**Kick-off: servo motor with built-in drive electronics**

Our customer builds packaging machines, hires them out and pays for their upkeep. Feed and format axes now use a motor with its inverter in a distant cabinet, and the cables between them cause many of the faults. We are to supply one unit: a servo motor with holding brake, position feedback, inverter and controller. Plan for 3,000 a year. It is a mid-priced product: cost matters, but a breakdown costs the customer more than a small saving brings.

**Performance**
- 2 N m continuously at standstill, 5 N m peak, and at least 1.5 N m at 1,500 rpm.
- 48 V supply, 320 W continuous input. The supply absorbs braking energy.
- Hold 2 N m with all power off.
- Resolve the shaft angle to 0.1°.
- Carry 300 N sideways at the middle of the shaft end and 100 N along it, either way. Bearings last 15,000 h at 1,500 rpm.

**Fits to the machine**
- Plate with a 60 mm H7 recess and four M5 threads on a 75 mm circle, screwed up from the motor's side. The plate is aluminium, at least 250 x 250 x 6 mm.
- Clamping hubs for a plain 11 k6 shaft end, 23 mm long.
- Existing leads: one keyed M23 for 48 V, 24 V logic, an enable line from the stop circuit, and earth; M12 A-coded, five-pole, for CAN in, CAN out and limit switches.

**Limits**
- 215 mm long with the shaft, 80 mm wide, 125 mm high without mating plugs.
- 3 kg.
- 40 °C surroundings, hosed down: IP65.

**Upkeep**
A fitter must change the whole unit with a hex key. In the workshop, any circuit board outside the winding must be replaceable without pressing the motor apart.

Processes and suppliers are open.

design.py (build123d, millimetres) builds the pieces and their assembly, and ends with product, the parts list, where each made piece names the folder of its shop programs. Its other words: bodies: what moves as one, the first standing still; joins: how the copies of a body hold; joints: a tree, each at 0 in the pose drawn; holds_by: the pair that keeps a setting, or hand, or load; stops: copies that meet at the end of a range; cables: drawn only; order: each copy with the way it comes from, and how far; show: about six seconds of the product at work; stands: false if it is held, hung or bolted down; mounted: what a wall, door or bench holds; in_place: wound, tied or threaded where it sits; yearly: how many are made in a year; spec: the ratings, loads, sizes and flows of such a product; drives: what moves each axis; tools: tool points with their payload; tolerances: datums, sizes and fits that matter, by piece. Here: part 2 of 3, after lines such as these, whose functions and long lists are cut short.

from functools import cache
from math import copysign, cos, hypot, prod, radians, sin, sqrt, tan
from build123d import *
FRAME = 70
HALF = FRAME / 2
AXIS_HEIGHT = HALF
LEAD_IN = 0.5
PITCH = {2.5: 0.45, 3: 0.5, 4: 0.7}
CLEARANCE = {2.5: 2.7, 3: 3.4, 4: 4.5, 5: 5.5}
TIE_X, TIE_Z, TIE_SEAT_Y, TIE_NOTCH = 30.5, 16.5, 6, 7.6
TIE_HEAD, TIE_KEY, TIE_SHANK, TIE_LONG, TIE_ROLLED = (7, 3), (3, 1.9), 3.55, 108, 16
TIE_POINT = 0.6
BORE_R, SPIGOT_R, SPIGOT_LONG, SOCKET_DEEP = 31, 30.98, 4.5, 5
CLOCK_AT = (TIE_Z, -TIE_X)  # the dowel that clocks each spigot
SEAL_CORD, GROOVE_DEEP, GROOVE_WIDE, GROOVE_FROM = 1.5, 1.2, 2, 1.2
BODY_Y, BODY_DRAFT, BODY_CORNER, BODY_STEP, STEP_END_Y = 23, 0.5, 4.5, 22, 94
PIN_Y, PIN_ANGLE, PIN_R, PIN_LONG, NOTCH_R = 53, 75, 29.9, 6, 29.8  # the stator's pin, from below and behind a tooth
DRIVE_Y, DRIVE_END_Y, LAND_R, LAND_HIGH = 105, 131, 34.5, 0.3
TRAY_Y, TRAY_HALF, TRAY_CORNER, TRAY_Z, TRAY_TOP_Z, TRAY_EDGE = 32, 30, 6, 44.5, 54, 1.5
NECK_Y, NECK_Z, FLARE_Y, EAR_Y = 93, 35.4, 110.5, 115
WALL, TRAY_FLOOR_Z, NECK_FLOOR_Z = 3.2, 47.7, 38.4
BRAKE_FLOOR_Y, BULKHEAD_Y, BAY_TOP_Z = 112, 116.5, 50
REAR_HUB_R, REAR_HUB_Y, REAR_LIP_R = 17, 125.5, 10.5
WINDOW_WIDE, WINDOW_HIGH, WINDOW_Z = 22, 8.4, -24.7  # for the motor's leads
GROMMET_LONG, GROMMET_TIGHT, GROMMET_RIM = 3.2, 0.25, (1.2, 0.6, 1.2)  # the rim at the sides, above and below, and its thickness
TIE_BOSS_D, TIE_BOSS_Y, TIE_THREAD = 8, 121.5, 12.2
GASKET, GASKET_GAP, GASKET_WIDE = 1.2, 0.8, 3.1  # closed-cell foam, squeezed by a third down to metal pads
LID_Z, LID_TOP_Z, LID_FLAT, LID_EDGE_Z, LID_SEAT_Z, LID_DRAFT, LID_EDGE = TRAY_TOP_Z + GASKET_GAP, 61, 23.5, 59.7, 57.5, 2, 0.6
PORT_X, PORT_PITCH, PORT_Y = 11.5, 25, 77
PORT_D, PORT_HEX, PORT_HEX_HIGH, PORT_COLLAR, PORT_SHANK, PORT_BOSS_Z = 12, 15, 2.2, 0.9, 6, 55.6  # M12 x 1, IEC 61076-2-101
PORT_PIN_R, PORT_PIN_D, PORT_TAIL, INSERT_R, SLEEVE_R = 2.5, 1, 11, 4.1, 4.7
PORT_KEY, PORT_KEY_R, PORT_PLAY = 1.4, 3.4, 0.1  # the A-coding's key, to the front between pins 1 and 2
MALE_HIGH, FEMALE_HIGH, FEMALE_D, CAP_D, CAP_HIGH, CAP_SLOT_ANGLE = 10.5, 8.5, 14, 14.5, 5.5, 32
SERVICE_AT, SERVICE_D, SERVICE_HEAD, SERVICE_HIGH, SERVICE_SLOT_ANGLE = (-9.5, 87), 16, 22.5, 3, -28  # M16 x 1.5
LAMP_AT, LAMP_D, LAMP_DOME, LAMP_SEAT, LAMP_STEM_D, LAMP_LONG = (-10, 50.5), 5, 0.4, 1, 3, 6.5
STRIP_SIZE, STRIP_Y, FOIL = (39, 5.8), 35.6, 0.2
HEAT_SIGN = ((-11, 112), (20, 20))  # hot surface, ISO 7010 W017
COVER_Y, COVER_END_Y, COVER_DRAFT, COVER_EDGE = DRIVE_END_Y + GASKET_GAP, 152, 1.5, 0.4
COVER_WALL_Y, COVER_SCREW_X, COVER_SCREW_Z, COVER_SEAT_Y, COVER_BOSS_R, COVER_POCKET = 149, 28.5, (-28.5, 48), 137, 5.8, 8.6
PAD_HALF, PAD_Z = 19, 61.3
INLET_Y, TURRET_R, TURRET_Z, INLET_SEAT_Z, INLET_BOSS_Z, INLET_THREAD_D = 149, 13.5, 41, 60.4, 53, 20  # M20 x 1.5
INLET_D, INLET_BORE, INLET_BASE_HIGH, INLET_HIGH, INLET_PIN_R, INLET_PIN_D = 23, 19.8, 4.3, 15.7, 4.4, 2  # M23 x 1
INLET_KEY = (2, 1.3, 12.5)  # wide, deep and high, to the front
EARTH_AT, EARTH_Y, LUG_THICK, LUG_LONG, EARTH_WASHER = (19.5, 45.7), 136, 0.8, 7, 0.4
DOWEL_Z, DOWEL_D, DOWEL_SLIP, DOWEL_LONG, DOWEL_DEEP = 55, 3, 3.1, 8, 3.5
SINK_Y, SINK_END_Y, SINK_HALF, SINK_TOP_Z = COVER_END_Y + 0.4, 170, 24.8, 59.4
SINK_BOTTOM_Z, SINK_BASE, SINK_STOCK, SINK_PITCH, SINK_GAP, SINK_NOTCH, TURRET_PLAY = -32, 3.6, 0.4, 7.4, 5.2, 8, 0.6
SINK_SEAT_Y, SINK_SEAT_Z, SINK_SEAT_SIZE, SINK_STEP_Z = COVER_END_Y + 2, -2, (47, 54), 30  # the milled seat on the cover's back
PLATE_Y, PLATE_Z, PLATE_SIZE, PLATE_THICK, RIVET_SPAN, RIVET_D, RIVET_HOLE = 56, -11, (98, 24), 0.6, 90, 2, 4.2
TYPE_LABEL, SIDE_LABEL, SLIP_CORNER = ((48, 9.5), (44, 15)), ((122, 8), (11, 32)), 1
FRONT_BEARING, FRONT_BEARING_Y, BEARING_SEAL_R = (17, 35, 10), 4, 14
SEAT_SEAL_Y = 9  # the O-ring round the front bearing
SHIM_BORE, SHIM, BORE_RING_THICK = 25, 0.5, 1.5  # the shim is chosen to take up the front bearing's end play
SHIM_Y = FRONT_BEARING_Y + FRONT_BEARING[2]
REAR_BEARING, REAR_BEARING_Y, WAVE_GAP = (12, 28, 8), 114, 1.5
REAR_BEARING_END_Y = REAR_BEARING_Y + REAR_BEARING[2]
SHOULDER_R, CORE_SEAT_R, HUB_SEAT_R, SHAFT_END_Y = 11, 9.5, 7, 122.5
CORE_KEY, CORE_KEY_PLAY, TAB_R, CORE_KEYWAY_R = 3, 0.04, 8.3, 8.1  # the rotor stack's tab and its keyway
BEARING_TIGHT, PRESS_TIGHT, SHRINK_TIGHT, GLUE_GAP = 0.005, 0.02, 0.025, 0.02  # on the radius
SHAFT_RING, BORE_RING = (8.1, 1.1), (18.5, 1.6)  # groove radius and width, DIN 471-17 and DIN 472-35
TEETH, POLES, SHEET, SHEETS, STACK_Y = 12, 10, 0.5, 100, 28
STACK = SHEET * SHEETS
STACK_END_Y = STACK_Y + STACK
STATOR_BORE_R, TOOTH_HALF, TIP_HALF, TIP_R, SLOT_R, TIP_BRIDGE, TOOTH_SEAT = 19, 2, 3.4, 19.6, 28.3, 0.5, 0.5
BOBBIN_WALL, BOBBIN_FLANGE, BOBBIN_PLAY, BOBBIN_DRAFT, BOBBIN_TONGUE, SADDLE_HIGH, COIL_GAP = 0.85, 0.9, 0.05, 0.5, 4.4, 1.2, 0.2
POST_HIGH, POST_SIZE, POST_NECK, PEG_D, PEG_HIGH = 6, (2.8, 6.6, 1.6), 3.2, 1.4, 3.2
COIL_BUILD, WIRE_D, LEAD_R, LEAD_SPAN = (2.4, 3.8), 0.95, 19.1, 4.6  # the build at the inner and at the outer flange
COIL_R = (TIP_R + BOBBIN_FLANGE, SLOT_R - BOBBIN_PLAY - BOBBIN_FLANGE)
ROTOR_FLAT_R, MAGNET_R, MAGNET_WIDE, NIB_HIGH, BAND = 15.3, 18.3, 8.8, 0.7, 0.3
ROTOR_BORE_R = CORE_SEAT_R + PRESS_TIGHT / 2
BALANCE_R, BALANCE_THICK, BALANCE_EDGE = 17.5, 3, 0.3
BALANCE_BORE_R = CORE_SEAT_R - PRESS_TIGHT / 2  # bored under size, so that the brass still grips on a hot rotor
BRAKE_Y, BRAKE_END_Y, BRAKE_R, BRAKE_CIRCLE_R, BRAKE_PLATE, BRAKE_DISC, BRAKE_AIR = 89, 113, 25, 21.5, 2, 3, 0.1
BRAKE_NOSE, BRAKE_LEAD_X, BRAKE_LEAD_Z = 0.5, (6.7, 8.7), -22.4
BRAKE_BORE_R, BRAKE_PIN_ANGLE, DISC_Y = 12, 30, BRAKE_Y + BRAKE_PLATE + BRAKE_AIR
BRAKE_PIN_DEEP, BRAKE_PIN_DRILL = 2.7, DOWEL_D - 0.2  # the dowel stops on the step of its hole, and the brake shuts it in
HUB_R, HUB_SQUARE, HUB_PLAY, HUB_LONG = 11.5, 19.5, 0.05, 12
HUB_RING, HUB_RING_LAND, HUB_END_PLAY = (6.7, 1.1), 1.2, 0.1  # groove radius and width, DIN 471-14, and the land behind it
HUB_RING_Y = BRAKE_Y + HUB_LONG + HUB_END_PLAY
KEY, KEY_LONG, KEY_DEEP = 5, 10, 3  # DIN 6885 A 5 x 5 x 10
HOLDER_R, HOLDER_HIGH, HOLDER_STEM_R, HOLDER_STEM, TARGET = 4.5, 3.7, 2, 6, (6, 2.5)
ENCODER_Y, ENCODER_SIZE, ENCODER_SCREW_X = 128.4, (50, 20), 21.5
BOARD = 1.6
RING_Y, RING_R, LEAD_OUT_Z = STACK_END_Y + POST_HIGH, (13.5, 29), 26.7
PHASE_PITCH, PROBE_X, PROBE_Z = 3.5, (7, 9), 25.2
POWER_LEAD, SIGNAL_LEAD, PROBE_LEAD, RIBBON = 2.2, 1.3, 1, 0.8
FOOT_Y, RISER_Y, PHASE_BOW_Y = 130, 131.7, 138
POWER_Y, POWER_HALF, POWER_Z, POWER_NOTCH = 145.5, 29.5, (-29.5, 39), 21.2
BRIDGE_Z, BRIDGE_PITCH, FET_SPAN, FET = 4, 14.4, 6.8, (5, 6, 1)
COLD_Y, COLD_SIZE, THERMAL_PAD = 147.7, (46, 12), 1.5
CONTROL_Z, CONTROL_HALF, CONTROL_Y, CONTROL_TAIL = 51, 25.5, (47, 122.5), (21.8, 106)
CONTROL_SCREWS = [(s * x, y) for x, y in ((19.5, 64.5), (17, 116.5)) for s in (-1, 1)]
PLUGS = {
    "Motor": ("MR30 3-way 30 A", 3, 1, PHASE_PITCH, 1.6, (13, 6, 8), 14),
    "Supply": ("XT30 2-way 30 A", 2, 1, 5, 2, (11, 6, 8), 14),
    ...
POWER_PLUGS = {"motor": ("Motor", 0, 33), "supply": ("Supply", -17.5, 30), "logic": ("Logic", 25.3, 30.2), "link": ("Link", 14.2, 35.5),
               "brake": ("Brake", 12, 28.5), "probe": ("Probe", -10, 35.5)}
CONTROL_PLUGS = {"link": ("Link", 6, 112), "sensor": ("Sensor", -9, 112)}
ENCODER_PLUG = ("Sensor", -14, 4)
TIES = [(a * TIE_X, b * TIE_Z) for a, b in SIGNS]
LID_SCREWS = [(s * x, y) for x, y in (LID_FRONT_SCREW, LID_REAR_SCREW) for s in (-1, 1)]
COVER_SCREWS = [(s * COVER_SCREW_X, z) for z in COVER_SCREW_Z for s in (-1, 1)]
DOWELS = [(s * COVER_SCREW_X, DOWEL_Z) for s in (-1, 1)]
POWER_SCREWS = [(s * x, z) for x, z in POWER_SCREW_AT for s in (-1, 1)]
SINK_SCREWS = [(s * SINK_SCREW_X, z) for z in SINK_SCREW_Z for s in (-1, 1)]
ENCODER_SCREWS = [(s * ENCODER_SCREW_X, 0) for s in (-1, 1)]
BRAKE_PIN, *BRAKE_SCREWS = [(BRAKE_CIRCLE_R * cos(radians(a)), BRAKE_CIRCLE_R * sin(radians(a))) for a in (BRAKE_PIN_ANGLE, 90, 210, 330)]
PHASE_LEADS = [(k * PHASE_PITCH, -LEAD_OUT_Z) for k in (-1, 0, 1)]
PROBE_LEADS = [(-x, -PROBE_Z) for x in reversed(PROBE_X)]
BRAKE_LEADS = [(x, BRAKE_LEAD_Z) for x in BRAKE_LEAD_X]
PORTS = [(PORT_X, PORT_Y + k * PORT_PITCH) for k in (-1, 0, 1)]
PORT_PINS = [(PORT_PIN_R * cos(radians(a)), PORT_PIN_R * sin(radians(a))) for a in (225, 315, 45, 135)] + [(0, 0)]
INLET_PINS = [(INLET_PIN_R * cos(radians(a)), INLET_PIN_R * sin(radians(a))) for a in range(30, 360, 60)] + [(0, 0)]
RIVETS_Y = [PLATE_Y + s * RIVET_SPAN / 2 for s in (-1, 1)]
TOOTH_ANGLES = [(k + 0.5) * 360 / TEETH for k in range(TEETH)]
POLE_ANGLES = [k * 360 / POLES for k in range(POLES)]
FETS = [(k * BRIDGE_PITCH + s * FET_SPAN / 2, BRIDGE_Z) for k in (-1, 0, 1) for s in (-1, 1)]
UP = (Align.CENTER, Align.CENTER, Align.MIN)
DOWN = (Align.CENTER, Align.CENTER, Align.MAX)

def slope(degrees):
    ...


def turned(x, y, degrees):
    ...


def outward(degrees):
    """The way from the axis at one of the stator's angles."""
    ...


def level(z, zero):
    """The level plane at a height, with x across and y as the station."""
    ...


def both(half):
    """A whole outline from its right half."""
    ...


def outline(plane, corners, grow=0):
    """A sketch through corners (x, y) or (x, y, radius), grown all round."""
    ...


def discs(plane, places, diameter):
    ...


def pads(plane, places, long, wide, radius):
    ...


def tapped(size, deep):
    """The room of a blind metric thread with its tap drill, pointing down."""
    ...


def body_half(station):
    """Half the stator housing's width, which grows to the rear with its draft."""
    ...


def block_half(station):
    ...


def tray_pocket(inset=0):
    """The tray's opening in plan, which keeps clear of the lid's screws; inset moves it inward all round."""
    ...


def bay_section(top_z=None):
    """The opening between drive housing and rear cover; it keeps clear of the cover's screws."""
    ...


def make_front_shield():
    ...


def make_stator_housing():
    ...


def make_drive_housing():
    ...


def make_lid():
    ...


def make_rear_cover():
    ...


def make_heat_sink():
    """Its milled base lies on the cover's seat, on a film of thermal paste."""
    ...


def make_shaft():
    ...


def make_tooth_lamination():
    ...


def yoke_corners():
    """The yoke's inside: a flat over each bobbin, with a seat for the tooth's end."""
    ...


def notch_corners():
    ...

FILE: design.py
def make_yoke_lamination():
    """The notch in its rim clocks it in the stack, and takes the housing's pin."""
    with BuildPart() as lamination:
        with BuildSketch():
            Circle(BORE_R + SHRINK_TIGHT)
            Polygon(*notch_corners(), align=None, mode=Mode.SUBTRACT)
            Polygon(*yoke_corners(), align=None, mode=Mode.SUBTRACT)
        extrude(amount=SHEET)
    return lamination.part


def rotor_corners():
    """Ten flats for the magnets, with a nib between each two."""
    edge = MAGNET_WIDE / 2 + 0.05
    flat = [(ROTOR_FLAT_R + NIB_HIGH, -edge), (ROTOR_FLAT_R, -edge), (ROTOR_FLAT_R, edge), (ROTOR_FLAT_R + NIB_HIGH, edge)]
    return [turned(x, y, a) for a in POLE_ANGLES for x, y in flat]


def make_rotor_lamination():
    """The tab in its bore lines up the flats, and carries the torque into the shaft."""
    with BuildPart() as lamination:
        with BuildSketch():
            Polygon(*rotor_corners(), align=None)
            Circle(ROTOR_BORE_R, mode=Mode.SUBTRACT)
            with Locations((TAB_R, 0)):
                Rectangle(CORE_KEY, CORE_KEY - CORE_KEY_PLAY, align=(Align.MIN, Align.CENTER))
        extrude(amount=SHEET)
    return lamination.part


def make_magnet():
    with BuildPart() as magnet:
        with BuildSketch():
            Circle(MAGNET_R)
            with Locations((ROTOR_FLAT_R, 0)):
                Rectangle(MAGNET_R, MAGNET_WIDE, align=(Align.MIN, Align.CENTER), mode=Mode.INTERSECT)
        extrude(amount=STACK)
    return magnet.part


def ring(inner_r, outer_r, high, inner_edge=0, outer_edge=0):
    """A plain ring on z = 0, with chamfers."""
    with BuildPart() as part:
        Cylinder(outer_r, high, align=UP)
        if outer_edge:
            chamfer(part.edges().filter_by(GeomType.CIRCLE), outer_edge)
        Hole(inner_r)
        if inner_edge:
            chamfer(part.edges().filter_by(GeomType.CIRCLE).sort_by(SortBy.RADIUS)[:2], inner_edge)
    return part.part


def make_rotor_band():
    return ring(MAGNET_R, MAGNET_R + BAND, STACK)


def make_balance_ring():
    return ring(BALANCE_BORE_R, BALANCE_R, BALANCE_THICK, BALANCE_EDGE, BALANCE_EDGE)


def holder_profile():
    """Stem, head and the magnet's pocket, as (radius, z)."""
    stem_r, pocket_r = HOLDER_STEM_R - GLUE_GAP, TARGET[0] / 2 + GLUE_GAP
    return [(stem_r - 0.3, -HOLDER_STEM), (stem_r, 0.6 - HOLDER_STEM), (stem_r, 0), (HOLDER_R, 0),
            (HOLDER_R, HOLDER_HIGH - 0.3), (HOLDER_R - 0.3, HOLDER_HIGH), (pocket_r, HOLDER_HIGH), (pocket_r, HOLDER_HIGH - TARGET[1])]


def make_magnet_holder():
    with BuildPart() as holder:
        revolve(outline(Plane.XZ, [(0, -HOLDER_STEM), *holder_profile(), (0, HOLDER_HIGH - TARGET[1])]), Axis.Z)
    return holder.part


def make_encoder_magnet():
    with BuildPart() as magnet:
        Cylinder(TARGET[0] / 2, TARGET[1], align=UP)
    return magnet.part


def sector_half(radius):
    """Half the width that a tooth's bobbin and coil may take."""
    return radius * slope(180 / TEETH) - COIL_GAP / 2


def flange_corners(radius, build, tongue=None):
    """A flange lines the slot; beyond the stack it may narrow to a tongue, to enter the front shield."""
    half, end = sector_half(radius), SADDLE_HIGH + build
    side = [(tongue, -end, 2), (tongue, -0.3), (half, 0)] if tongue else [(half, -end, 3)]
    side += [(half, STACK + end, 3)]
    return [(0, -end - 0.3), *side, (0, STACK + end + 0.3), *[(-y, *rest) for y, *rest in reversed(side)]]


def coil_leads():
    return [(LEAD_R, s * LEAD_SPAN / 2) for s in (-1, 1)]


def winding_room():
    """The channel between a bobbin's flanges, which opens to both sides with its draft."""
    (inner, outer), reach = COIL_R, sector_half(SLOT_R)
    fall = reach * slope(BOBBIN_DRAFT)
    with BuildPart() as room:
        plan = [(inner, -reach), (outer, -reach), (outer - fall, 0), (outer, reach), (inner, reach), (inner + fall, 0)]
        extrude(outline(Plane.XY.offset(-2 * POST_HIGH), plan), STACK + 4 * POST_HIGH)
        core = (2 * (TOOTH_HALF + 2 * BOBBIN_PLAY + BOBBIN_WALL), STACK + 2 * SADDLE_HIGH)
        extrude(pads(Plane.YZ.offset(TIP_R), [(0, STACK / 2)], *core, 1), SLOT_R - TIP_R, mode=Mode.SUBTRACT)
    return room.part


def make_bobbin():
    """It is wound on a spindle and pushed on its tooth; its post holds both ends of the wire, and its peg guides the connection ring."""
    deep, wide, high = POST_SIZE
    with BuildPart() as bobbin:
        middle = sum(COIL_R) / 2
        extrude(outline(Plane.YZ.offset(TIP_R), flange_corners(TIP_R, COIL_BUILD[0])), middle - TIP_R)
        extrude(outline(Plane.YZ.offset(middle), flange_corners(COIL_R[1], COIL_BUILD[1], BOBBIN_TONGUE)), SLOT_R - BOBBIN_PLAY - middle)
        add(winding_room(), mode=Mode.SUBTRACT)
        with Locations((COIL_R[0], 0, STACK + POST_HIGH)):
            Box(COIL_R[0] - STATOR_BORE_R, POST_NECK, POST_HIGH - 0.3, align=(Align.MAX, Align.CENTER, Align.MAX))
            Box(deep, wide, high, align=(Align.MAX, Align.CENTER, Align.MAX))
        with BuildSketch(Plane.XY.offset(STACK + POST_HIGH)):
            with Locations(*[(x, y + copysign(1, y)) for x, y in coil_leads()]):
                SlotCenterToCenter(2, WIRE_D, 90)
        extrude(amount=-high, mode=Mode.SUBTRACT)
        with Locations((LEAD_R, 0, STACK + POST_HIGH)):
            Cylinder(PEG_D / 2, PEG_HIGH, align=UP)
        chamfer(bobbin.edges().sort_by(Axis.Z)[-1], 0.4)
        with BuildSketch(Plane.YZ.offset(TIP_R)):
            with Locations((0, STACK / 2)):
                Rectangle(2 * (TOOTH_HALF + 2 * BOBBIN_PLAY), STACK + 8 * BOBBIN_PLAY)
        extrude(amount=SLOT_R - TIP_R, taper=BOBBIN_DRAFT, mode=Mode.SUBTRACT)
    return bobbin.part


def make_coil():
    """20 turns on a bobbin, in layers of 6, 6, 6 and 2, drawn as their envelope, with both ends led to the post."""
    exit_z = STACK + POST_HIGH - POST_SIZE[2] - WIRE_D / 2
    with BuildPart() as coil:
        loft([pads(Plane.YZ.offset(r), [(0, STACK / 2)], 2 * sector_half(r), STACK + 2 * (SADDLE_HIGH + build), 3.5) for r, build in zip(COIL_R, COIL_BUILD)],
             ruled=True)
        add(winding_room(), mode=Mode.INTERSECT)
        extrude(discs(Plane.YZ.offset(LEAD_R), [(y, exit_z) for _, y in coil_leads()], WIRE_D - 0.1), sum(COIL_R) / 2 - LEAD_R)
        extrude(discs(Plane.XY.offset(exit_z - WIRE_D / 2), coil_leads(), WIRE_D), POST_SIZE[2] + WIRE_D + BOARD + 0.8)
    return coil.part


def tie_head_profile():
    radius, high = TIE_HEAD[0] / 2, TIE_HEAD[1]
    return [(0, high), (radius - 0.4, high), (radius, high - 0.4), (radius, 0), (TIE_SHANK / 2 + 0.25, 0), (TIE_SHANK / 2, -0.25)]


def make_tie_screw():
    """A socket head on a shank of the thread's pitch diameter, with M4 rolled on its end."""
    start = TIE_ROLLED - TIE_LONG
    with BuildPart() as screw:
        revolve(outline(Plane.XZ, [*tie_head_profile(), (TIE_SHANK / 2, start), (2, start), (2, TIE_POINT - TIE_LONG),
                                   (2 - TIE_POINT, -TIE_LONG), (0, -TIE_LONG)]), Axis.Z)
        with BuildSketch(Plane.XY.offset(TIE_HEAD[1])):
            RegularPolygon(TIE_KEY[0] / 2, 6, major_radius=False)
        extrude(amount=-TIE_KEY[1], mode=Mode.SUBTRACT)
    return screw.part


# ---------------------------------------------------------------- boards

def tails(kind, x=0, y=0):
    """Where a socket's pins stand."""
    _, ways, rows, pitch, *_ = PLUGS[kind]
    return [(x + (k - (ways - 1) / 2) * pitch, y + (row - (rows - 1) / 2) * pitch) for k in range(ways) for row in range(rows)]


def tail_holes(plugs):
    return [(tails(*plug), PLUGS[plug[0]][4] + 0.1) for plug in plugs]


def bare_board(corners, holes):
    with BuildPart() as board:
        extrude(outline(Plane.XY, corners), BOARD)
        for places, diameter in holes:
            extrude(discs(Plane.XY, places, diameter), BOARD, mode=Mode.SUBTRACT)
    return board.part


def power_corners():
    low, high = POWER_Z
    return both([(POWER_NOTCH, low, 1), (POWER_NOTCH, -POWER_NOTCH, 3), (POWER_HALF, -POWER_NOTCH, 1), (POWER_HALF, high, 2)])


def make_power_board():
    return bare_board(power_corners(), [(POWER_SCREWS, 3.2), *tail_holes(POWER_PLUGS.values())])


def control_place(x, y):
    """From the lid's plan to the control board, whose origin is under the middle port's station."""
    return x, y - PORT_Y


def control_corners():
    front, rear = CONTROL_Y
    half, waist = CONTROL_TAIL
    corners = [(CONTROL_HALF, front, 2), (CONTROL_HALF, waist, 1), (half, waist + CONTROL_HALF - half, 2), (half, rear, 4)]
    return both([(*control_place(x, y), r) for x, y, r in corners])


def make_control_board():
    pins = [control_place(x + u, y + v) for x, y in PORTS for u, v in PORT_PINS]
    plugs = [(kind, *control_place(x, y)) for kind, x, y in CONTROL_PLUGS.values()]
    return bare_board(control_corners(), [([control_place(*p) for p in CONTROL_SCREWS], CLEARANCE[2.5]), (pins, PORT_PIN_D + 0.2), *tail_holes(plugs)])


def encoder_corners():
    long, wide = ENCODER_SIZE
    return both([(long / 2, -wide / 2, 4), (long / 2, wide / 2, 4)])


def make_encoder_board():
    return bare_board(encoder_corners(), [(ENCODER_SCREWS, CLEARANCE[2.5]), *tail_holes([ENCODER_PLUG])])


def ring_holes():
    """The coils' ends, the bobbins' pegs, the three phase leads and the thermistor's leads."""
    return [([turned(x, y, a) for a in TOOTH_ANGLES for x, y in coil_leads()], WIRE_D + 0.35), ([turned(LEAD_R, 0, a) for a in TOOTH_ANGLES], PEG_D + 0.2),
            ([(k * PHASE_PITCH, LEAD_OUT_Z) for k in (-1, 0, 1)], 1.7), ([(x, PROBE_Z) for x in PROBE_X], 0.7)]


def make_connection_ring():
    with BuildPart() as board:
        add(ring(*RING_R, BOARD))
        for places, diameter in ring_holes():
            extrude(discs(Plane.XY, places, diameter), BOARD, mode=Mode.SUBTRACT)
    return board.part


def plug_section(kind, play):
    """The pocket of a socket; one cut corner keys it."""
    long, wide, _ = PLUGS[kind][5]
    x, y = long / 2 - 0.6 - play, wide / 2 - 0.6 - play
    return [(-x, -y), (x, -y), (x, y - 1), (x - 1, y), (-x, y)]


def make_socket(kind):
    *_, tail, size, _ = PLUGS[kind]
    with BuildPart() as socket:
        Box(*size, align=UP)
        extrude(outline(Plane.XY.offset(1.2), plug_section(kind, 0)), size[2], mode=Mode.SUBTRACT)
        extrude(discs(Plane.XY, tails(kind), tail), -BOARD - 0.8)
    return socket.part


def make_plug(kind):
    *_, (long, wide, high), mated = PLUGS[kind]
    with BuildPart() as plug:
        extrude(outline(Plane.XY.offset(1.2), plug_section(kind, -PRESS_TIGHT)), high - 1.2)
        extrude(pads(Plane.XY.offset(high), [(0, 0)], long, wide, 0.6), mated - high)
    return plug.part


def make_transistor():
    with BuildPart() as case:
        Box(*FET, align=UP)
    return case.part


# ---------------------------------------------------------------- gaskets, pads, plate, labels and window

def make_lid_gasket():
    with BuildPart() as gasket:
        extrude(outline(level(0, TRAY_Y), tray_pocket(-GASKET_WIDE)), GASKET)
        extrude(outline(level(0, TRAY_Y), tray_pocket()), GASKET, mode=Mode.SUBTRACT)
    return gasket.part


def make_cover_gasket():
    with BuildPart() as gasket:
        extrude(outline(Plane.XY, bay_section(), GASKET_WIDE), GASKET)
        extrude(outline(Plane.XY, bay_section()), GASKET, mode=Mode.SUBTRACT)
    return gasket.part


def make_grommet():
    """It fills the bulkhead's window and grips the motor's leads."""
    side, above, thick = GROMMET_RIM
    middle = [(0, WINDOW_Z)]
    with BuildPart() as grommet:
        extrude(pads(Plane.XY, middle, WINDOW_WIDE + 2 * GROMMET_TIGHT, WINDOW_HIGH + 2 * GROMMET_TIGHT, 2 + GROMMET_TIGHT), GROMMET_LONG, taper=3)
        extrude(pads(Plane.XY, middle, WINDOW_WIDE + 2 * side, WINDOW_HIGH + 2 * above, 2 + above), -thick)
        for places, diameter in ((PHASE_LEADS, POWER_LEAD), (PROBE_LEADS, PROBE_LEAD), (BRAKE_LEADS, SIGNAL_LEAD)):
            extrude(discs(Plane.XY, places, diameter), GROMMET_LONG, both=True, mode=Mode.SUBTRACT)
    return grommet.part


def slip(size, thick):
    """A flat piece with round corners."""
    with BuildPart() as part:
        extrude(pads(Plane.XY, [(0, 0)], *size, SLIP_CORNER), thick)
    return part.part


def make_thermal_pad():
    return slip((COLD_SIZE[0] - 2, COLD_SIZE[1] - 2), THERMAL_PAD)


def make_lid_strip():
    return slip(STRIP_SIZE, FOIL)


def make_heat_sign():
    return slip(HEAT_SIGN[1], FOIL)


def make_type_label():
    return slip(TYPE_LABEL[1], FOIL)


def make_side_label():
    return slip(SIDE_LABEL[1], FOIL)


def make_rating_plate():
    with BuildPart() as plate:
        add(slip(PLATE_SIZE, PLATE_THICK))
        with GridLocations(RIVET_SPAN, 0, 2, 1):
            Hole(RIVET_D / 2 + 0.1)
    return plate.part


def make_window():
    """A light pipe with a low dome, over the status lamp."""
    head_r, stem_r = LAMP_D / 2 - 0.05, LAMP_STEM_D / 2 - 0.05
    with BuildPart() as window:
        with BuildSketch(Plane.XZ):
            with BuildLine():
                Polyline((0, LAMP_DOME), (0, -LAMP_LONG), (stem_r - 0.1, -LAMP_LONG), (stem_r, -LAMP_SEAT), (head_r, -LAMP_SEAT), (head_r, 0))
                SagittaArc((head_r, 0), (0, LAMP_DOME), -LAMP_DOME / 4)
            make_face()
        revolve(axis=Axis.Z)
    return window.part


# ---------------------------------------------------------------- bought parts

def domed(radius, rim, high, foot=0):
    """Half the section of a round head with a domed top."""
    with BuildSketch(Plane.XZ) as sketch:
        with BuildLine():
            Polyline((0, high), (0, foot), (radius, foot), (radius, rim))
            TangentArc((0, high), (radius, rim), tangent=(1, 0))
        make_face()
    return sketch.sketch


def shank(size, long):
    return outline(Plane.XZ, [(0, 0), (size / 2, 0), (size / 2, 0.12 * size - long), (0.38 * size, -long), (0, -long)])


def make_cap_screw(size, long):
    head_d, key = {3: (5.5, 2.5), 4: (7, 3)}[size]
    with BuildPart() as screw:
        Cylinder(head_d / 2, size, align=UP)
        chamfer(screw.edges().sort_by(Axis.Z)[-1], size / 10)
        revolve(shank(size, long), Axis.Z)
        with BuildSketch(Plane.XY.offset(size)):
            RegularPolygon(key / 2, 6, major_radius=False)
        extrude(amount=-0.55 * size, mode=Mode.SUBTRACT)
    return screw.part


def make_pan_screw(size, long):
    head_d, high = {2.5: (5, 2.1), 3: (5.6, 2.4), 4: (8, 3.1)}[size]
    with BuildPart() as screw:
        revolve(domed(head_d / 2, 0.42 * high, high), Axis.Z)
        revolve(shank(size, long), Axis.Z)
        for plane in (Plane.XZ, Plane.YZ):
            extrude(outline(plane, both([(0.15 * size, 0.3 * high), (0.58 * size, high)])), 0.11 * size, both=True, mode=Mode.SUBTRACT)
    return screw.part


def make_drive_rivet():
    with BuildPart() as rivet:
        revolve(domed(1.75, 0.2, 1.2), Axis.Z)
        revolve(shank(RIVET_D, 4), Axis.Z)
    return rivet.part


def make_dowel(long=DOWEL_LONG):
    with BuildPart() as dowel:
        Cylinder(DOWEL_D / 2, long, align=UP)
        chamfer(dowel.edges().filter_by(GeomType.CIRCLE), 0.3)
    return dowel.part


def make_key():
    with BuildPart() as key:
        with BuildSketch():
            SlotOverall(KEY_LONG, KEY)
        extrude(amount=KEY)
    return key.part


def make_o_ring(bore, cord):
    with BuildPart() as seal:
        Torus((bore + cord) / 2, cord / 2)
    return seal.part


def race_r(bearing):
    """The outside of a bearing's inner ring."""
    return round(bearing[0] / 2 + 0.16 * (bearing[1] - bearing[0]), 1)


def make_inner_ring(bearing):
    return ring(bearing[0] / 2, race_r(bearing), bearing[2], 0.3)


def make_outer_ring(bearing, sealed=False):
    with BuildPart() as outer:
        add(ring(race_r(bearing) + 0.1, bearing[1] / 2, bearing[2], 0, 0.3))
        if sealed:
            extrude(discs(Plane.XY, [(0, 0)], 2 * BEARING_SEAL_R), 1, mode=Mode.SUBTRACT)
    return outer.part


def make_bearing_seal():
    """Its lip presses on the inner ring."""
    return ring(race_r(FRONT_BEARING) - 0.2, BEARING_SEAL_R + 0.2, 0.7)


def make_retaining_ring(groove_r, rim_r, thick, gap):
    """An open ring with two eyes; its rim lies outside the groove on a shaft and inside it in a bore."""
    eye_r = (groove_r + rim_r) / 2 + (0.6 if rim_r > groove_r else -0.6)
    with BuildPart() as clip:
        with BuildSketch():
            Circle(max(groove_r, rim_r))
            Circle(min(groove_r, rim_r), mode=Mode.SUBTRACT)
            eyes = [(s * (gap / 2 + 1.5), sqrt(eye_r ** 2 - (gap / 2 + 1.5) ** 2)) for s in (-1, 1)]
            with Locations(*eyes):
                Circle(1.6)
                Circle(0.8, mode=Mode.SUBTRACT)
            Rectangle(gap, 2 * FRAME, align=(Align.CENTER, Align.MIN), mode=Mode.SUBTRACT)
        extrude(amount=thick)
    return clip.part


def make_wave_spring():
    outer, strip, high = REAR_BEARING[1] / 2 - 0.3, 0.3, WAVE_GAP + 0.3
    wave = [(k * outer / 1.1, (high - strip) * (k % 2)) for k in range(-2, 3)]
    with BuildPart() as spring:
        with BuildSketch(Plane.XZ):
            with BuildLine():
                for lift in (0, strip):
                    Spline(*[(x, z + lift) for x, z in wave], tangents=[(1, 0)] * len(wave))
                for x, z in (wave[0], wave[-1]):
                    Line((x, z), (x, z + strip))
            make_face()
        extrude(amount=outer + 1, both=True)
        Cylinder(outer, 10, mode=Mode.INTERSECT)
        Hole(REAR_LIP_R + 0.5)
    return spring.part


def make_brake_body():
    armature = BRAKE_PLATE + BRAKE_DISC + 2 * BRAKE_AIR
    long, nose_r = BRAKE_END_Y - BRAKE_Y, REAR_BEARING[1] / 2 - 0.1
    with BuildPart() as brake:
        revolve(outline(Plane.XZ, [(BRAKE_BORE_R + 1, 0), (BRAKE_R, 0), (BRAKE_R, BRAKE_PLATE), (BRAKE_BORE_R + 1, BRAKE_PLATE)]), Axis.Z)
        revolve(outline(Plane.XZ, [(BRAKE_BORE_R, armature), (BRAKE_R, armature), (BRAKE_R, armature + 3), (BRAKE_R - 0.6, armature + 3),
                                   (BRAKE_R - 0.6, armature + 3.5),
                                   (BRAKE_R, armature + 3.5), (BRAKE_R, long - LEAD_IN), (BRAKE_R - LEAD_IN, long), (nose_r, long),
                                   (nose_r, long + BRAKE_NOSE), (BRAKE_BORE_R, long + BRAKE_NOSE)]), Axis.Z)
        with PolarLocations(BRAKE_R - 2.3, 3, 30):
            Cylinder(2, armature + 1, align=UP)
        with Locations(*[(x, -z, long) for x, z in BRAKE_SCREWS]):
            add(tapped(3, 8), mode=Mode.SUBTRACT)
        extrude(discs(Plane.XY.offset(long), [(BRAKE_PIN[0], -BRAKE_PIN[1])], DOWEL_SLIP), -DOWEL_DEEP, mode=Mode.SUBTRACT)
    return brake.part


def make_brake_disc():
    """It floats on the hub's square, so that both of its faces grip wherever the shaft stands."""
    with BuildPart() as disc:
        with BuildSketch():
            Circle(BRAKE_R - 4.8)
            RectangleRounded(HUB_SQUARE + 2 * HUB_PLAY, HUB_SQUARE + 2 * HUB_PLAY, 3, 45, mode=Mode.SUBTRACT)
        extrude(amount=BRAKE_DISC)
    return disc.part

def make_brake_hub():
    """A square with turned corners; its rear end tapers to find the disc."""
    with BuildPart() as hub:
        with BuildSketch():
            Rectangle(HUB_SQUARE, HUB_SQUARE, 45)
        extrude(amount=HUB_LONG)
        revolve(outline(Plane.XZ, [(HUB_SEAT_R + 0.3, 0), (HUB_R, 0), (HUB_R, HUB_LONG - 3), (HUB_SQUARE / 2 + 0.2, HUB_LONG), (HUB_SEAT_R, HUB_LONG),
                                   (HUB_SEAT_R, 0.3)]), Axis.Z, mode=Mode.INTERSECT)
        Box(HUB_SEAT_R - KEY_DEEP + KEY + 0.3, KEY, HUB_LONG, align=(Align.MIN, Align.CENTER, Align.MIN), mode=Mode.SUBTRACT)
    return hub.part


def crests(radius, low, high, pitch=1):
    tooth = [(radius - 0.5, 0), (radius, 0.4), (radius, 0.55)]
    return [(r, low + (k + share) * pitch) for k in range(round((high - low) / pitch)) for r, share in tooth] + [(radius - 0.5, high)]


def seal_groove(diameter, cord):
    """The section of an O-ring's groove under a head."""
    return outline(Plane.XZ, [(diameter / 2, 0), (diameter / 2 + 1.3 * cord, 0), (diameter / 2 + 1.3 * cord, 0.8 * cord), (diameter / 2, 0.8 * cord)])


def port_base():
    """Hexagon and threaded shank of a signal port."""
    with BuildPart() as base:
        with BuildSketch():
            RegularPolygon(PORT_HEX / 2, 6, major_radius=False, rotation=10)
        extrude(amount=PORT_HEX_HIGH)
        revolve(outline(Plane.XZ, [(0, 0), (PORT_HEX * 0.57, 0), (PORT_HEX * 0.57, PORT_HEX_HIGH - 0.6), (PORT_HEX / 2, PORT_HEX_HIGH), (0, PORT_HEX_HIGH)]),
                Axis.Z, mode=Mode.INTERSECT)
        Cylinder(PORT_D / 2, PORT_SHANK, align=DOWN)
        revolve(seal_groove(PORT_D, 1), Axis.Z, mode=Mode.SUBTRACT)
    return base.part


def make_female_port():
    with BuildPart() as port:
        add(port_base())
        Cylinder(FEMALE_D / 2, FEMALE_HIGH, align=UP)
        chamfer(port.edges().group_by(Axis.Z)[-1], 0.4)
        revolve(seal_groove(PORT_D, 1), Axis.Z, mode=Mode.SUBTRACT)
        extrude(discs(Plane.XY.offset(2), [(0, 0)], PORT_D), FEMALE_HIGH, mode=Mode.SUBTRACT)
        for z in (FEMALE_HIGH - 1 - k for k in range(5)):
            revolve(outline(Plane.XZ, [(PORT_D / 2, z - 0.3), (PORT_D / 2 + 0.4, z), (PORT_D / 2, z + 0.3)]), Axis.Z, mode=Mode.SUBTRACT)
        Hole(INSERT_R)
    return port.part


def port_insert(radius, high):
    """The contact carrier of a two-piece port, still without its coding; it stands on the control board and slides into its shell from below at any angle."""
    foot = CONTROL_Z + BOARD - LID_TOP_Z
    with BuildPart() as insert:
        extrude(discs(Plane.XY.offset(foot), [(0, 0)], 2 * radius + PRESS_TIGHT), high - foot)
        chamfer(insert.edges().sort_by(Axis.Z)[-1], 0.3)
    return insert.part


def make_female_insert():
    with BuildPart() as insert:
        add(port_insert(INSERT_R, FEMALE_HIGH))
        top = Plane.XY.offset(FEMALE_HIGH)
        extrude(discs(top, PORT_PINS, 1.3), -6, mode=Mode.SUBTRACT)
        for size in ((8.4, 0.7), (0.7, 8.4)):
            extrude(pads(top, [(0, 0)], *size, 0.1), -0.6, mode=Mode.SUBTRACT)
        with Locations((0, PORT_PLAY - PORT_KEY_R, 2)):
            Box(PORT_KEY + PORT_PLAY, INSERT_R, FEMALE_HIGH, align=(Align.CENTER, Align.MAX, Align.MIN), mode=Mode.SUBTRACT)
        extrude(discs(Plane.XY, PORT_PINS, PORT_PIN_D), -PORT_TAIL)
    return insert.part


def make_male_insert():
    with BuildPart() as insert:
        add(port_insert(SLEEVE_R, MALE_HIGH - 0.4))
        with BuildSketch(Plane.XY.offset(PORT_HEX_HIGH)):
            Circle(INSERT_R + PORT_PLAY / 2)
            with Locations((0, -PORT_KEY_R)):
                Rectangle(PORT_KEY, INSERT_R, align=(Align.CENTER, Align.MAX), mode=Mode.SUBTRACT)
        extrude(amount=MALE_HIGH, mode=Mode.SUBTRACT)
        extrude(discs(Plane.XY, PORT_PINS, PORT_PIN_D - PRESS_TIGHT), PORT_TAIL, both=True, mode=Mode.SUBTRACT)
    return insert.part


def make_male_base():
    with BuildPart() as base:
        add(port_base())
        # a round collar stands on the hexagon, under the thread
        extrude(discs(Plane.XY.offset(PORT_HEX_HIGH), [(0, 0)], 2 * PORT_HEX), -PORT_COLLAR, mode=Mode.SUBTRACT)
        revolve(outline(Plane.XZ, [(0, PORT_HEX_HIGH - PORT_COLLAR), (FEMALE_D / 2, PORT_HEX_HIGH - PORT_COLLAR), (FEMALE_D / 2, PORT_HEX_HIGH, 0.4),
                                   (0, PORT_HEX_HIGH)]), Axis.Z)
        Cylinder(PORT_D / 2 - 1 + PRESS_TIGHT / 2, MALE_HIGH - 0.4, align=UP)
        Hole(SLEEVE_R)
    return base.part


def make_male_barrel():
    radius = PORT_D / 2
    with BuildPart() as barrel:
        revolve(outline(Plane.XZ, [(radius - 1, PORT_HEX_HIGH), *crests(radius, PORT_HEX_HIGH, PORT_HEX_HIGH + 7), (radius - 0.5, MALE_HIGH),
                                   (radius - 1, MALE_HIGH)]), Axis.Z)
    return barrel.part


def make_pin(diameter, low, high):
    with BuildPart() as pin:
        revolve(domed(diameter / 2, high - 0.45 * diameter, high, low), Axis.Z)
    return pin.part


def make_port_cap():
    with BuildPart() as cap:
        revolve(domed(CAP_D / 2, CAP_HIGH - 1.4, CAP_HIGH, 0.6), Axis.Z)
        revolve(outline(Plane.XZ, [(0, 0.6), (CAP_D / 2 - 0.9, 0.6), (CAP_D / 2 - 0.9, 0), (PORT_D / 2, 0), (PORT_D / 2, -5), (4.4, -5), (4.4, 0.2),
                                   (0, 0.2)]), Axis.Z)
        with Locations((0, 0, CAP_HIGH)):
            Box(CAP_D + 1, 1.5, 2, align=DOWN, mode=Mode.SUBTRACT)
    return cap.part


def make_service_plug():
    with BuildPart() as plug:
        revolve(domed(SERVICE_HEAD / 2, 1.5, SERVICE_HIGH), Axis.Z)
        Cylinder(SERVICE_D / 2, 5, align=DOWN)
        revolve(seal_groove(SERVICE_D, 1.2), Axis.Z, mode=Mode.SUBTRACT)
        # a slot for a coin
        extrude(discs(Plane.XZ, [(0, SERVICE_HIGH + 10)], 24), 0.8, both=True, mode=Mode.SUBTRACT)
    return plug.part


def make_inlet_base():
    deep = INLET_SEAT_Z - INLET_BOSS_Z
    with BuildPart() as base:
        revolve(outline(Plane.XZ, [(0, -deep), (INLET_THREAD_D / 2, -deep), (INLET_THREAD_D / 2, 0), (13, 0), (13, 1.9, 0.6), (11.4, 1.9),
                                   (11.4, 2.6), (11.9, 2.6),
                                   (11.9, INLET_BASE_HIGH, 0.7), (0, INLET_BASE_HIGH)]), Axis.Z)
        extrude(discs(Plane.XY.offset(INLET_BASE_HIGH), [(0, 0)], INLET_BORE + PRESS_TIGHT), 2)
        with Locations((0, 0.05 - INLET_BORE / 2, 0)):
            Box(*INLET_KEY, align=(Align.CENTER, Align.MIN, Align.MIN))
        revolve(seal_groove(INLET_THREAD_D, 1.5), Axis.Z, mode=Mode.SUBTRACT)
        extrude(discs(Plane.XY.offset(-deep), INLET_PINS, INLET_PIN_D - PRESS_TIGHT), INLET_HIGH, mode=Mode.SUBTRACT)
    return base.part


def make_inlet_shell():
    radius, bore_r = INLET_D / 2, INLET_BORE / 2
    with BuildPart() as shell:
        revolve(outline(Plane.XZ, [(bore_r, INLET_BASE_HIGH), (radius - 0.5, INLET_BASE_HIGH), *crests(radius, INLET_HIGH - 6.4, INLET_HIGH - 2.4),
                                   (radius, INLET_HIGH - 2),
                                   (radius - 0.3, INLET_HIGH - 0.6), (radius - 0.8, INLET_HIGH), (bore_r, INLET_HIGH)]), Axis.Z)
    return shell.part


def make_earth_lug():
    with BuildPart() as lug:
        with BuildSketch():
            Circle(3.2)
            Rectangle(LUG_LONG, 3, align=(Align.MAX, Align.CENTER))
            Circle(1.6, mode=Mode.SUBTRACT)
        extrude(amount=LUG_THICK)
        extrude(discs(Plane.YZ.offset(-LUG_LONG), [(0, 1.7)], 3.2), 3.5)
    return lug.part


# ---------------------------------------------------------------- assembly

def housed(station):
    return Location((0, station, AXIS_HEIGHT))


def rearward(station, x=0, z=0, turn=0):
    """A piece's z points to the rear; turn is about the motor's axis."""
    return Location((x, station, AXIS_HEIGHT + z), (-90, 0, turn))


def forward(station, x=0, z=0, turn=0):
    """A piece's z points to the flange, and its y upward."""
    return Location((x, station, AXIS_HEIGHT + z), (90, 0, turn))


def atop(x, station, z, turn=0):
    return Location((x, station, AXIS_HEIGHT + z), (0, 0, turn))


def hanging(x, station, z):
    return Location((x, station, AXIS_HEIGHT + z), (180, 0, 0))


def beside(x, station, z, lean=0):
    """On the right side: a piece's x points to the rear and its z outward; lean follows the draft."""
    return Location(Plane((x, station, AXIS_HEIGHT + z), x_dir=(slope(lean), 1, 0), z_dir=(1, -slope(lean), 0)))


def on_power(name):
    return forward(POWER_Y - BOARD, *POWER_PLUGS[name][1:])


def on_control(name):
    return hanging(*CONTROL_PLUGS[name][1:], CONTROL_Z)


ON_ENCODER = rearward(ENCODER_Y + BOARD, *ENCODER_PLUG[1:])
ON_INLET = atop(0, INLET_Y, INLET_SEAT_Z)

if __name__ == "__main__":
    tooth_lamination, yoke_lamination, rotor_lamination = make_tooth_lamination(), make_yoke_lamination(), make_rotor_lamination()
    magnet, bobbin, coil, balance_ring, transistor = make_magnet(), make_bobbin(), make_coil(), make_balance_ring(), make_transistor()
    female_port, female_insert, dowel, rivet = make_female_port(), make_female_insert(), make_dowel(), make_drive_rivet()
    spigot_seal, port_seal = make_o_ring(59.5, SEAL_CORD), make_o_ring(PORT_D, 1)
    port_pin, inlet_pin = make_pin(PORT_PIN_D, -PORT_TAIL, MALE_HIGH - 1.5), make_pin(INLET_PIN_D, INLET_BOSS_Z - INLET_SEAT_Z, INLET_HIGH - 3.2)
    tie_screw, cover_screw, brake_screw = make_tie_screw(), make_cap_screw(4, 12), make_cap_screw(3, 10)
    lid_screw, power_screw, board_screw, sink_screw = make_pan_screw(4, 10), make_pan_screw(3, 6), make_pan_screw(2.5, 6), make_cap_screw(3, 8)
    socket, plug = {kind: make_socket(kind) for kind in PLUGS}, {kind: make_plug(kind) for kind in PLUGS}
    assembly = Compound(children=[
        housed(0) * make_front_shield(),  # Front shield-1
        housed(BODY_Y) * make_stator_housing(),  # Stator housing-1
        housed(DRIVE_Y) * make_drive_housing(),  # Drive housing-1
        housed(TRAY_Y) * make_lid(),  # Lid-1
        housed(COVER_Y) * make_rear_cover(),  # Rear cover-1
        housed(SINK_Y) * make_heat_sink(),  # Heat sink-1
        *[forward(TIE_SEAT_Y, x, z) * tie_screw for x, z in TIES],  # Tie screw
        *[rearward(y + GROOVE_FROM + GROOVE_WIDE / 2) * spigot_seal for y in (BODY_Y, DRIVE_Y)],  # Spigot seal
        rearward(SEAT_SEAL_Y) * make_o_ring(FRONT_BEARING[1] - 0.5, SEAL_CORD),  # Seat seal-1
        rearward(0) * make_shaft(),  # Shaft-1
        *[rearward(STACK_Y + k * SHEET) * rotor_lamination for k in range(SHEETS)],  # Rotor lamination
        *[rearward(STACK_Y, turn=a) * magnet for a in POLE_ANGLES],  # Magnet
        rearward(STACK_Y) * make_rotor_band(),  # Rotor band-1
        *[rearward(y) * balance_ring for y in (STACK_Y - BALANCE_THICK, STACK_END_Y)],  # Balance ring
        rearward(FRONT_BEARING_Y) * make_inner_ring(FRONT_BEARING),  # Front bearing inner-1
        rearward(FRONT_BEARING_Y) * make_outer_ring(FRONT_BEARING, True),  # Front bearing outer-1
        rearward(FRONT_BEARING_Y + 0.3) * make_bearing_seal(),  # Front bearing seal-1
        forward(FRONT_BEARING_Y) * make_retaining_ring(SHAFT_RING[0], 10.3, 1, 1.2),  # Shaft ring-1
        rearward(SHIM_Y) * ring(SHIM_BORE / 2, FRONT_BEARING[1] / 2 - 0.05, SHIM),  # Shim-1
        rearward(SHIM_Y + SHIM) * make_retaining_ring(BORE_RING[0], 15.3, BORE_RING_THICK, 7),  # Bore ring-1
        rearward(REAR_BEARING_Y) * make_inner_ring(REAR_BEARING),  # Rear bearing inner-1
        rearward(REAR_BEARING_Y) * make_outer_ring(REAR_BEARING),  # Rear bearing outer-1
        rearward(REAR_BEARING_END_Y - 0.15) * make_wave_spring(),  # Wave spring-1
        *[rearward(STACK_Y + k * SHEET) * tooth_lamination for k in range(SHEETS)],  # Tooth lamination
        *[rearward(STACK_Y + k * SHEET) * yoke_lamination for k in range(SHEETS)],  # Yoke lamination
        *[rearward(STACK_Y, turn=a) * bobbin for a in TOOTH_ANGLES],  # Bobbin
        *[rearward(STACK_Y, turn=a) * coil for a in TOOTH_ANGLES],  # Coil
        forward(RING_Y + BOARD, turn=180) * make_connection_ring(),  # Connection ring-1
        Location(Plane((0, PIN_Y, AXIS_HEIGHT), z_dir=outward(PIN_ANGLE)).offset(PIN_R)) * make_dowel(PIN_LONG),  # Stator pin-1
        forward(BULKHEAD_Y) * make_grommet(),  # Grommet-1
        beside(HUB_SEAT_R - KEY_DEEP, BRAKE_Y + HUB_LONG / 2, 0) * make_key(),  # Key-1
        rearward(BRAKE_Y) * make_brake_body(),  # Brake body-1
        rearward(DISC_Y) * make_brake_disc(),  # Brake disc-1
        rearward(BRAKE_Y) * make_brake_hub(),  # Brake hub-1
        rearward(HUB_RING_Y, turn=-90) * make_retaining_ring(HUB_RING[0], 8.8, 1, 1.2),  # Hub ring-1
        forward(BRAKE_END_Y + BRAKE_PIN_DEEP, *BRAKE_PIN) * make_dowel(PIN_LONG),  # Brake pin-1
        *[rearward(BULKHEAD_Y, x, z) * brake_screw for x, z in BRAKE_SCREWS],  # Brake screw
        rearward(SHAFT_END_Y) * make_magnet_holder(),  # Magnet holder-1
        rearward(SHAFT_END_Y + HOLDER_HIGH - TARGET[1]) * make_encoder_magnet(),  # Encoder magnet-1
        forward(ENCODER_Y + BOARD) * make_encoder_board(),  # Encoder board-1
        *[rearward(ENCODER_Y + BOARD, x, z) * board_screw for x, z in ENCODER_SCREWS],  # Board screw
        forward(COVER_Y) * make_cover_gasket(),  # Cover gasket-1
        *[rearward(DRIVE_END_Y - DOWEL_DEEP, x, z) * dowel for x, z in DOWELS],  # Dowel
        *[rearward(y - DOWEL_DEEP, *CLOCK_AT) * dowel for y in (BODY_Y, DRIVE_Y)],  # Dowel
        *[rearward(COVER_SEAT_Y, x, z) * cover_screw for x, z in COVER_SCREWS],  # Cover screw
        *[rearward(SINK_SEAT_Y + SINK_BASE, x, z) * sink_screw for x, z in SINK_SCREWS],  # Sink screw
        forward(COLD_Y, 0, BRIDGE_Z) * make_thermal_pad(),  # Thermal pad-1
        forward(POWER_Y) * make_power_board(),  # Power board-1
        *[rearward(POWER_Y, x, z) * transistor for x, z in FETS],  # Transistor
        *[forward(POWER_Y - BOARD, x, z) * power_screw for x, z in POWER_SCREWS],  # Power board screw
        forward(EARTH_Y, *EARTH_AT) * make_earth_lug(),  # Earth lug-1
        forward(EARTH_Y - LUG_THICK, *EARTH_AT) * ring(1.6, 3, EARTH_WASHER),  # Earth washer-1
        forward(EARTH_Y - LUG_THICK - EARTH_WASHER, *EARTH_AT) * make_pan_screw(3, 6),  # Earth screw-1
        ON_INLET * make_inlet_base(),  # Power port base-1
        ON_INLET * make_inlet_shell(),  # Power port shell-1
        *[ON_INLET * Pos(x, y) * inlet_pin for x, y in INLET_PINS],  # Power port pin
        ON_INLET * Pos(Z=0.6) * make_o_ring(INLET_THREAD_D, 1.5),  # Power port seal-1
        atop(0, TRAY_Y, LID_Z - GASKET) * make_lid_gasket(),  # Lid gasket-1
        *[atop(x, y, LID_SEAT_Z, 20) * lid_screw for x, y in LID_SCREWS],  # Lid screw
        *[atop(x, y, LID_TOP_Z) * female_port for x, y in PORTS[::2]],  # Female port
        *[atop(x, y, LID_TOP_Z) * female_insert for x, y in PORTS[::2]],  # Female insert
        atop(*PORTS[1], LID_TOP_Z) * make_male_insert(),  # Male insert-1
        atop(*PORTS[1], LID_TOP_Z) * make_male_base(),  # Male port base-1
        atop(*PORTS[1], LID_TOP_Z) * make_male_barrel(),  # Male port barrel-1
        *[atop(PORT_X + x, PORT_Y + y, LID_TOP_Z) * port_pin for x, y in PORT_PINS],  # Male port pin
        *[atop(x, y, LID_TOP_Z + 0.4) * port_seal for x, y in PORTS],  # Port seal
        atop(*PORTS[0], LID_TOP_Z + FEMALE_HIGH, CAP_SLOT_ANGLE) * make_port_cap(),  # Port cap-1
        atop(*SERVICE_AT, LID_TOP_Z, SERVICE_SLOT_ANGLE) * make_service_plug(),  # Service plug-1
        atop(*SERVICE_AT, LID_TOP_Z + 0.48) * make_o_ring(SERVICE_D, 1.2),  # Service seal-1
        atop(*LAMP_AT, LID_TOP_Z) * make_window(),  # Window-1
        atop(0, PORT_Y, CONTROL_Z) * make_control_board(),  # Control board-1
        *[hanging(x, y, CONTROL_Z) * board_screw for x, y in CONTROL_SCREWS],  # Board screw
        on_power("motor") * socket["Motor"],  # Motor socket-1
        on_power("motor") * plug["Motor"],  # Motor plug-1
        on_power("supply") * socket["Supply"],  # Supply socket-1
        on_power("supply") * plug["Supply"],  # Supply plug-1
        on_power("logic") * socket["Logic"],  # Logic socket-1
        on_power("logic") * plug["Logic"],  # Logic plug-1
        on_power("brake") * socket["Brake"],  # Brake socket-1
        on_power("brake") * plug["Brake"],  # Brake plug-1
        on_power("probe") * socket["Probe"],  # Probe socket-1
        on_power("probe") * plug["Probe"],  # Probe plug-1
        *[place * socket["Link"] for place in (on_power("link"), on_control("link"))],  # Link socket
        *[place * plug["Link"] for place in (on_power("link"), on_control("link"))],  # Link plug
        *[place * socket["Sensor"] for place in (ON_ENCODER, on_control("sensor"))],  # Sensor socket
        *[place * plug["Sensor"] for place in (ON_ENCODER, on_control("sensor"))],  # Sensor plug
        atop(0, STRIP_Y, LID_TOP_Z) * make_lid_strip(),  # Lid strip-1
        atop(*HEAT_SIGN[0], LID_TOP_Z) * make_heat_sign(),  # Heat sign-1
        beside(HALF, PLATE_Y, PLATE_Z) * make_rating_plate(),  # Rating plate-1
        *[beside(HALF + PLATE_THICK, y, PLATE_Z) * rivet for y in RIVETS_Y],  # Drive rivet
        beside(body_half(TYPE_LABEL[0][0]), *TYPE_LABEL[0], BODY_DRAFT) * make_type_label(),  # Type label-1
        beside(block_half(SIDE_LABEL[0][0]), *SIDE_LABEL[0], BODY_DRAFT) * make_side_label(),  # Side label-1
    ])


def copies(name, last, first=1):
    return [f"{name}-{k}" for k in range(first, last + 1)]


def stacked(sheets):
    return [{"put": sheets[:1]}, *[{"put": [name], "from": REAR, "travel": 5} for name in sheets[1:]]]


def made(name, material, finish, **more):
    return {name: {"folder": name.lower().replace(" ", "_"), "material": material, "finish": finish, **more}}


def bought(name, sold_as, finish, material, grams, **more):
    return {name: {"bought": sold_as, "finish": finish, "material": material, "grams": grams, **more}}


def thread(male, d, pitch, start, end, x=0, y=0):
    return {"male": male, "d": d, "pitch": pitch, "from": [x, y, start], "to": [x, y, end]}


def lead(d, finish, *points):
    """A cable through (x, station, height, direction)."""
    return {"d": d, "finish": finish, "through": [["frame", [x, y, AXIS_HEIGHT + z], list(way)] for x, y, z, way in points]}


def mouth_y(name):
    """Where the wires leave a plug of the power board."""
    return POWER_Y - BOARD - PLUGS[POWER_PLUGS[name][0]][6]


def riser(d, station, x, z):
    """A lead's way from its station through the grommet, and round a bend until it rises."""
    bend = 3 * d
    return [(x, station, z, REAR), (x, FOOT_Y - bend, z, REAR), (x, FOOT_Y, z + bend, ABOVE)]


def phase_lead(finish, start, end):
    """Up past the capacitors, in a bow round the encoder, forward over the hub, and back into the motor plug."""
    (x, z), bend, edge = end, 3 * POWER_LEAD, ENCODER_SIZE[1] / 2
    turn_y, turn_z = mouth_y("motor") - bend, z - bend
    return lead(POWER_LEAD, finish, *riser(POWER_LEAD, RING_Y + BOARD, *start), (x, FOOT_Y, -REAR_HUB_R, ABOVE), (x, PHASE_BOW_Y, 0, ABOVE),
                (x, PHASE_BOW_Y, edge, ABOVE), (x, (PHASE_BOW_Y + turn_y) / 2, (edge + turn_z) / 2, FRONT), (x, turn_y, turn_z, ABOVE),
                (x, mouth_y("motor"), z, REAR))


def thin_lead(d, finish, station, start, name, end):
    (x, z), bend, edge = end, mouth_y(name) - RISER_Y, ENCODER_SIZE[1] / 2
    return lead(d, finish, *riser(d, station, *start), *[(start[0], RISER_Y, s * (edge + 1), ABOVE) for s in (-1, 1)], (x, RISER_Y, z - bend, ABOVE),
                (x, mouth_y(name), z, REAR))


def inlet_lead(d, finish, pin, way, name, end):
    """From a pin of the power port along its way to one side, where it leaves the other sockets free, and in a half circle back into its plug."""
    (x, z), high, turn_y = end, way[-1][2], mouth_y(name)
    return lead(d, finish, (pin[0], INLET_Y + pin[1], INLET_BOSS_Z, BELOW), *way, (x, turn_y, high, FRONT),
                (x, turn_y - (high - z) / 2, (high + z) / 2, BELOW), (x, turn_y, z, REAR))


def levelled(pin, heading):
    """Where a thick lead from the power port has bent level; its heading is counted from the front."""
    bend, (x, y) = INLET_BOSS_Z - EARTH_AT[1], turned(0, -1, heading)
    return pin[0] + bend * x, INLET_Y + pin[1] + bend * y, EARTH_AT[1], (x, y, 0)


def supply_lead(finish, pin, end):
    return inlet_lead(POWER_LEAD, finish, pin, [levelled(pin, -45)], "supply", end)


def logic_lead(finish, pin, station, end):
    """It runs between the power board's upper edge and the earth screw's boss."""
    high = POWER_Z[1] + SIGNAL_LEAD
    return inlet_lead(SIGNAL_LEAD, finish, pin, [(x, station, high, RIGHT) for x in (PAD_HALF / 2, end[0] - station + mouth_y("logic"))], "logic", end)


def through_tray(name):
    """A plug's way out of the power board's socket, up into the neck and out through the open tray."""
    return [[0, -13, 0], [0, 0, NECK_FLOOR_Z + 4 - POWER_PLUGS[name][2]], [0, -14, 0], [0, 0, 30]]


def lid_loop(name, side):
    """A ribbon's slack in the neck, by which the lid stands on its rear edge, up to its plug; it comes in at x = side."""
    _, x, y = CONTROL_PLUGS[name]
    z, turn_y = CONTROL_MOUTH_Z - 4, NECK_Y + 12
    return [(side, BULKHEAD_Y - 2, z, FRONT), (side, turn_y, z, FRONT), ((side + x) / 2, turn_y - abs(side - x) / 2, z, RIGHT if x > side else LEFT),
            (x, turn_y, z, REAR), (x, y - 4, z, REAR), (x, y, CONTROL_MOUTH_Z, ABOVE)]


FRONT, REAR, ABOVE, BELOW, RIGHT, LEFT = [0, -1, 0], [0, 1, 0], [0, 0, 1], [0, 0, -1], [1, 0, 0], [-1, 0, 0]
BLACK, CAST, POURED = "#17171d paint", "aluminium A380", "aluminium A356"  # the poured castings are treated to T6
BRAKE = "spring-applied holding brake 24 V 10 W 2.5 N m, 50 x 24, with floating disc"
POWER_PORT = "M23 receptacle, male, keyed, 7 pins 25 A, M20x1.5 base"
MALE_PORT, FEMALE_PORT = (f"M12 receptacle, {kind}, A-coded, 5 pins, two-piece for boards" for kind in ("male", "female"))
PHASE_COLOURS = ("brown rubber", "black rubber", "grey rubber")
STAR, YOKE, ROTOR = (copies(f"{name} lamination", SHEETS) for name in ("Tooth", "Yoke", "Rotor"))
POWER_SOCKETS = ["Motor socket-1", "Supply socket-1", "Logic socket-1", "Brake socket-1", "Probe socket-1", "Link socket-1"]
CONTROL_SOCKETS = ["Link socket-2", "Sensor socket-2"]
SOCKETS = POWER_SOCKETS + CONTROL_SOCKETS + ["Sensor socket-1"]
INLET_CONTACTS = copies("Power port pin", len(INLET_PINS))
CONTROL_MOUTH_Z = CONTROL_Z - PLUGS["Link"][6]
ENCODER_MOUTH_Y = ENCODER_Y + BOARD + PLUGS["Sensor"][6]

product = {
    "name": "Integrated servo drive, frame 70, 2 N m, with brake",
    "yearly": 3000,
    "pieces": {
        # The flange face and every seat and joint face are masked, and stay bare; a piece takes one finish
        **made("Front shield", POURED, BLACK, inside="aluminium"),
        **made("Stator housing", POURED, BLACK),
        **made("Drive housing", POURED, BLACK, threads=[{"male": False, "d": 4, "pitch": PITCH[4], "from": [x, 0, z], "to": [x, TIE_THREAD, z]}
                                                        for x, z in TIES]),
        **made("Lid", CAST, BLACK),
        **made("Rear cover", CAST, BLACK),
        **made("Heat sink", CAST, "bronze"),
        **made("Shaft", "steel C45", "steel"),
        **made("Tie screw", "bolt steel 23MnB4", "blackened steel", threads=[thread(True, 4, PITCH[4], TIE_ROLLED - TIE_LONG, -TIE_LONG)]),
        **made("Rotor lamination", "electrical steel M400-50A", "steel"),
        **made("Tooth lamination", "electrical steel M400-50A", "steel"),
        **made("Yoke lamination", "electrical steel M400-50A", "steel"),
        **made("Balance ring", "brass C360", "brass"),
        **made("Magnet holder", "brass C360", "brass"),
        **made("Bobbin", "PBT-GF30 V0", "#e6dfc8 plastic"),
        **made("Connection ring", "FR4", "green plastic"),
        **made("Encoder board", "FR4", "green plastic"),
        **made("Power board", "FR4", "green plastic"),
        **made("Control board", "FR4", "green plastic"),
        **made("Lid gasket", "foam", "black rubber"),  # both closed-cell EPDM with an adhesive back
        **made("Cover gasket", "foam", "black rubber"),
        **made("Grommet", "silicone", "#b5452f rubber"),
        **made("Thermal pad", "silicone", "#7fa6cf rubber"),
        **made("Window", "PC", "clear"),
        **made("Rating plate", "aluminium 5052-H32", "aluminium"),
        **made("Lid strip", "PET", "#a9abad plastic"),
        **made("Heat sign", "PET", "#f5c400 plastic"),
        **made("Type label", "PET", "#c99f86 plastic"),
        **made("Side label", "PET", "#cfcbd0 plastic"),
        **bought("Magnet", "loaf magnet N42SH 8.8 x 3 x 50", "nickel", "NdFeB", 9.3),
        **bought("Rotor band", "glass banding tape 0.15, two layers", "#d8cf9a plastic", "glass fibre", 3),
        **bought("Coil", "enamelled copper wire 0.95, class H, 20 turns", "copper", "copper", 16),
        **bought("Encoder magnet", "diametral magnet N35H 6 x 2.5", "nickel", "NdFeB", 0.5),
        # A 6003-2RS in front, of which only the outer seal is drawn, and a 6001-2Z at the rear
        "Front bearing inner": {"bought": "BEARING 6003"},
        "Front bearing outer": {"bought": "BEARING 6003"},
        **bought("Front bearing seal", "RS lip seal of a 6003 bearing", "black rubber", "rubber NBR", 0.4),
        "Rear bearing inner": {"bought": "BEARING 6001"},
        "Rear bearing outer": {"bought": "BEARING 6001"},
        **bought("Shaft ring", "retaining ring DIN 471 17 x 1", "blackened steel", "spring steel", 0.8, flexible=True),
        **bought("Hub ring", "retaining ring DIN 471 14 x 1", "blackened steel", "spring steel", 0.6, flexible=True),
        **bought("Bore ring", "retaining ring DIN 472 35 x 1.5", "blackened steel", "spring steel", 3.5, flexible=True),
